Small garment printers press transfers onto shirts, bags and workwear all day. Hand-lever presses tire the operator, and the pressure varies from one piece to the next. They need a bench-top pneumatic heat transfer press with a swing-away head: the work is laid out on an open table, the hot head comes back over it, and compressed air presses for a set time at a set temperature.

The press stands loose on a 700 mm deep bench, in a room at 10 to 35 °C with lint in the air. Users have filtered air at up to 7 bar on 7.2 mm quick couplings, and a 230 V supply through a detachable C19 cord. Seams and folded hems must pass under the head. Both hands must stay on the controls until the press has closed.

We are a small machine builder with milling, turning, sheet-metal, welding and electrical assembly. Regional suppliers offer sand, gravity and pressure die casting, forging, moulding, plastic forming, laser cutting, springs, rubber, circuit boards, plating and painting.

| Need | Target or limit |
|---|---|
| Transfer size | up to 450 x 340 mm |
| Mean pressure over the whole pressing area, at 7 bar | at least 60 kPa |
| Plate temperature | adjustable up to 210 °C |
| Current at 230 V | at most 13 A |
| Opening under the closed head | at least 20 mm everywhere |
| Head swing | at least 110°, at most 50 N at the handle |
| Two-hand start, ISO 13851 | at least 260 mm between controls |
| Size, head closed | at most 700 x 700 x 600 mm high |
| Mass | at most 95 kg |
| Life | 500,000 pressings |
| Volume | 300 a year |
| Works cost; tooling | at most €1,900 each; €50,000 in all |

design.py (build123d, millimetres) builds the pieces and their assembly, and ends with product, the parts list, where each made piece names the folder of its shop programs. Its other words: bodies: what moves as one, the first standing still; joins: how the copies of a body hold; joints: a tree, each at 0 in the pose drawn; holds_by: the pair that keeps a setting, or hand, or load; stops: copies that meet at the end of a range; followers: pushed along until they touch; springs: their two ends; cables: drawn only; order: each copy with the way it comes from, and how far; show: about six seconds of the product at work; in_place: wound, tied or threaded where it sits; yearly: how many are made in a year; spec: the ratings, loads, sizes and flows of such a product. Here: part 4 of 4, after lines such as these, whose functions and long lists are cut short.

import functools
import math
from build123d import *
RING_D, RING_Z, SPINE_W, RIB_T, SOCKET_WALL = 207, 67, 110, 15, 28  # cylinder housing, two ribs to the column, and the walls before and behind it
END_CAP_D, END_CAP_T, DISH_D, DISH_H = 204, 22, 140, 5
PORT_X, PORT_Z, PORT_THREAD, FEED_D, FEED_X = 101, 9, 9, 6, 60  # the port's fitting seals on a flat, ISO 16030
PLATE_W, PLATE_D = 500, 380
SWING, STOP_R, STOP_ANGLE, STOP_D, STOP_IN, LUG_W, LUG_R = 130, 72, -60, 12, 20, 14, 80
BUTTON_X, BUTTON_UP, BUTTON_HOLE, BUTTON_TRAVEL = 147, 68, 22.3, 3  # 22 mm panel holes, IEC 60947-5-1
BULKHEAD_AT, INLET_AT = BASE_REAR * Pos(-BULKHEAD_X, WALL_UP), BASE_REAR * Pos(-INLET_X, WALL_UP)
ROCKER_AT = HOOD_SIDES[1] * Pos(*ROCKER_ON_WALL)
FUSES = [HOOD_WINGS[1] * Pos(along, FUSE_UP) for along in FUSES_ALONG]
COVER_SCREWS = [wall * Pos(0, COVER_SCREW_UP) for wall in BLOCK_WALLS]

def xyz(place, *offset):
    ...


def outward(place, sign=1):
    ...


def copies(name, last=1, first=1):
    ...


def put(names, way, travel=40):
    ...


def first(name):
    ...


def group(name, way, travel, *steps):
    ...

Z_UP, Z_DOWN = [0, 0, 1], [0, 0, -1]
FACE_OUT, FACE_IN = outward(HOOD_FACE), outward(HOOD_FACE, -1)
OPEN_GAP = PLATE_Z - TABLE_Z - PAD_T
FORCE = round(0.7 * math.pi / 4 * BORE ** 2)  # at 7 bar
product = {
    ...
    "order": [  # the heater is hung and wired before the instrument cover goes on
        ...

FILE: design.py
        {"put": ["@heater"], "path": [[0, 0, -37], [0, -PLATE_W, 0]]}, put("Joint pin", [1, 0, 0], 320),
        {"put": copies("Pin clip", 2), "path": [[0, 0, 16], [0, -250, 0]]}, {"put": ["Pad-1"], "path": [[0, 0, 5], [0, -PLATE_W, 0]]},

        *group("instrument cover", Z_UP, 130, first("Instrument cover"), put("Guard", Z_DOWN, 140), put(copies("Cover rib", 2), Z_DOWN, 140),
               *group("controller", FACE_OUT, 30, first("Backing plate"), put(copies("Panel stud", 2) + copies("Main board standoff", 4) + ["Earth stud-2"], FACE_OUT),
                      put(["Earth nut-3"], FACE_IN, 12),
                      *group("main board", FACE_IN, 20, first("Main board"), put(["Display-1"] + copies("Lamp", 4) + copies("Key", 4), FACE_OUT)),
                      put(copies("Main board screw", 4), FACE_IN), put("Keypad overlay", FACE_OUT)),
               put(copies("Panel stud nut", 2), FACE_IN, 12), *[put([c], FACE_IN, 12) for c in ("Earth lug-5", "Lock washer-6", "Earth nut-4")],
               put("Name plate", FACE_OUT), put("Name overlay", FACE_OUT),
               *[put([f"Start button body-{i}", f"Start button-{i}"], FACE_OUT, 45) for i in (1, 2)], put(copies("Button nut", 2), FACE_IN),
               put("Emergency stop label", Z_UP), put(["Emergency stop body-1", "Emergency stop-1"], Z_UP, 50), put(["Button nut-3"], Z_DOWN, 45),
               put(["Mains switch-1", "Mains switch rocker-1"], outward(ROCKER_AT)),
               put(copies("Fuse holder", 2), outward(FUSES[0]), 55), put(copies("Fuse holder nut", 2), outward(FUSES[0], -1), 52)),
        *[put([f"Cover screw-{i}"], outward(place), 20) for i, place in enumerate(COVER_SCREWS, 1)],
        *group("handle", Z_UP, 20, {"put": ["Handle-1", "Handle stud-1"]}, put("Handle nut", Z_DOWN, 25))],
    "show": [
        {"move": {"swing": SWING}, "seconds": 1.4}, {"move": {"swing": 0}, "seconds": 1.4},
        {"move": {"left start": BUTTON_TRAVEL, "right start": BUTTON_TRAVEL}, "seconds": 0.5}, {"move": {"lift": OPEN_GAP}, "seconds": 0.8},
        {"move": {"left start": 0, "right start": 0}, "seconds": 0.3}, {"light": True, "seconds": 1}, {"move": {"lift": 0}, "seconds": 0.6}],
    "spec": {
        "size": [667, 698, 537], "grams": 93000, "volts": 230, "watts": 2500, "hot": {"Heating element-1": 300, "Heat plate-1": 235, "Heater relay-1": 80},
        "loads": [{"in": "Cylinder liner-1", "bar": 7}, {"joint": "lift", "newtons": FORCE}],
        "flows": [{"of": "air", "bar": 7, "in": xyz(BULKHEAD_AT, 0, 0, 10), "out": [FEED_X, 0, RING_Z - DISH_H - 2], "bore": 3}]},
}
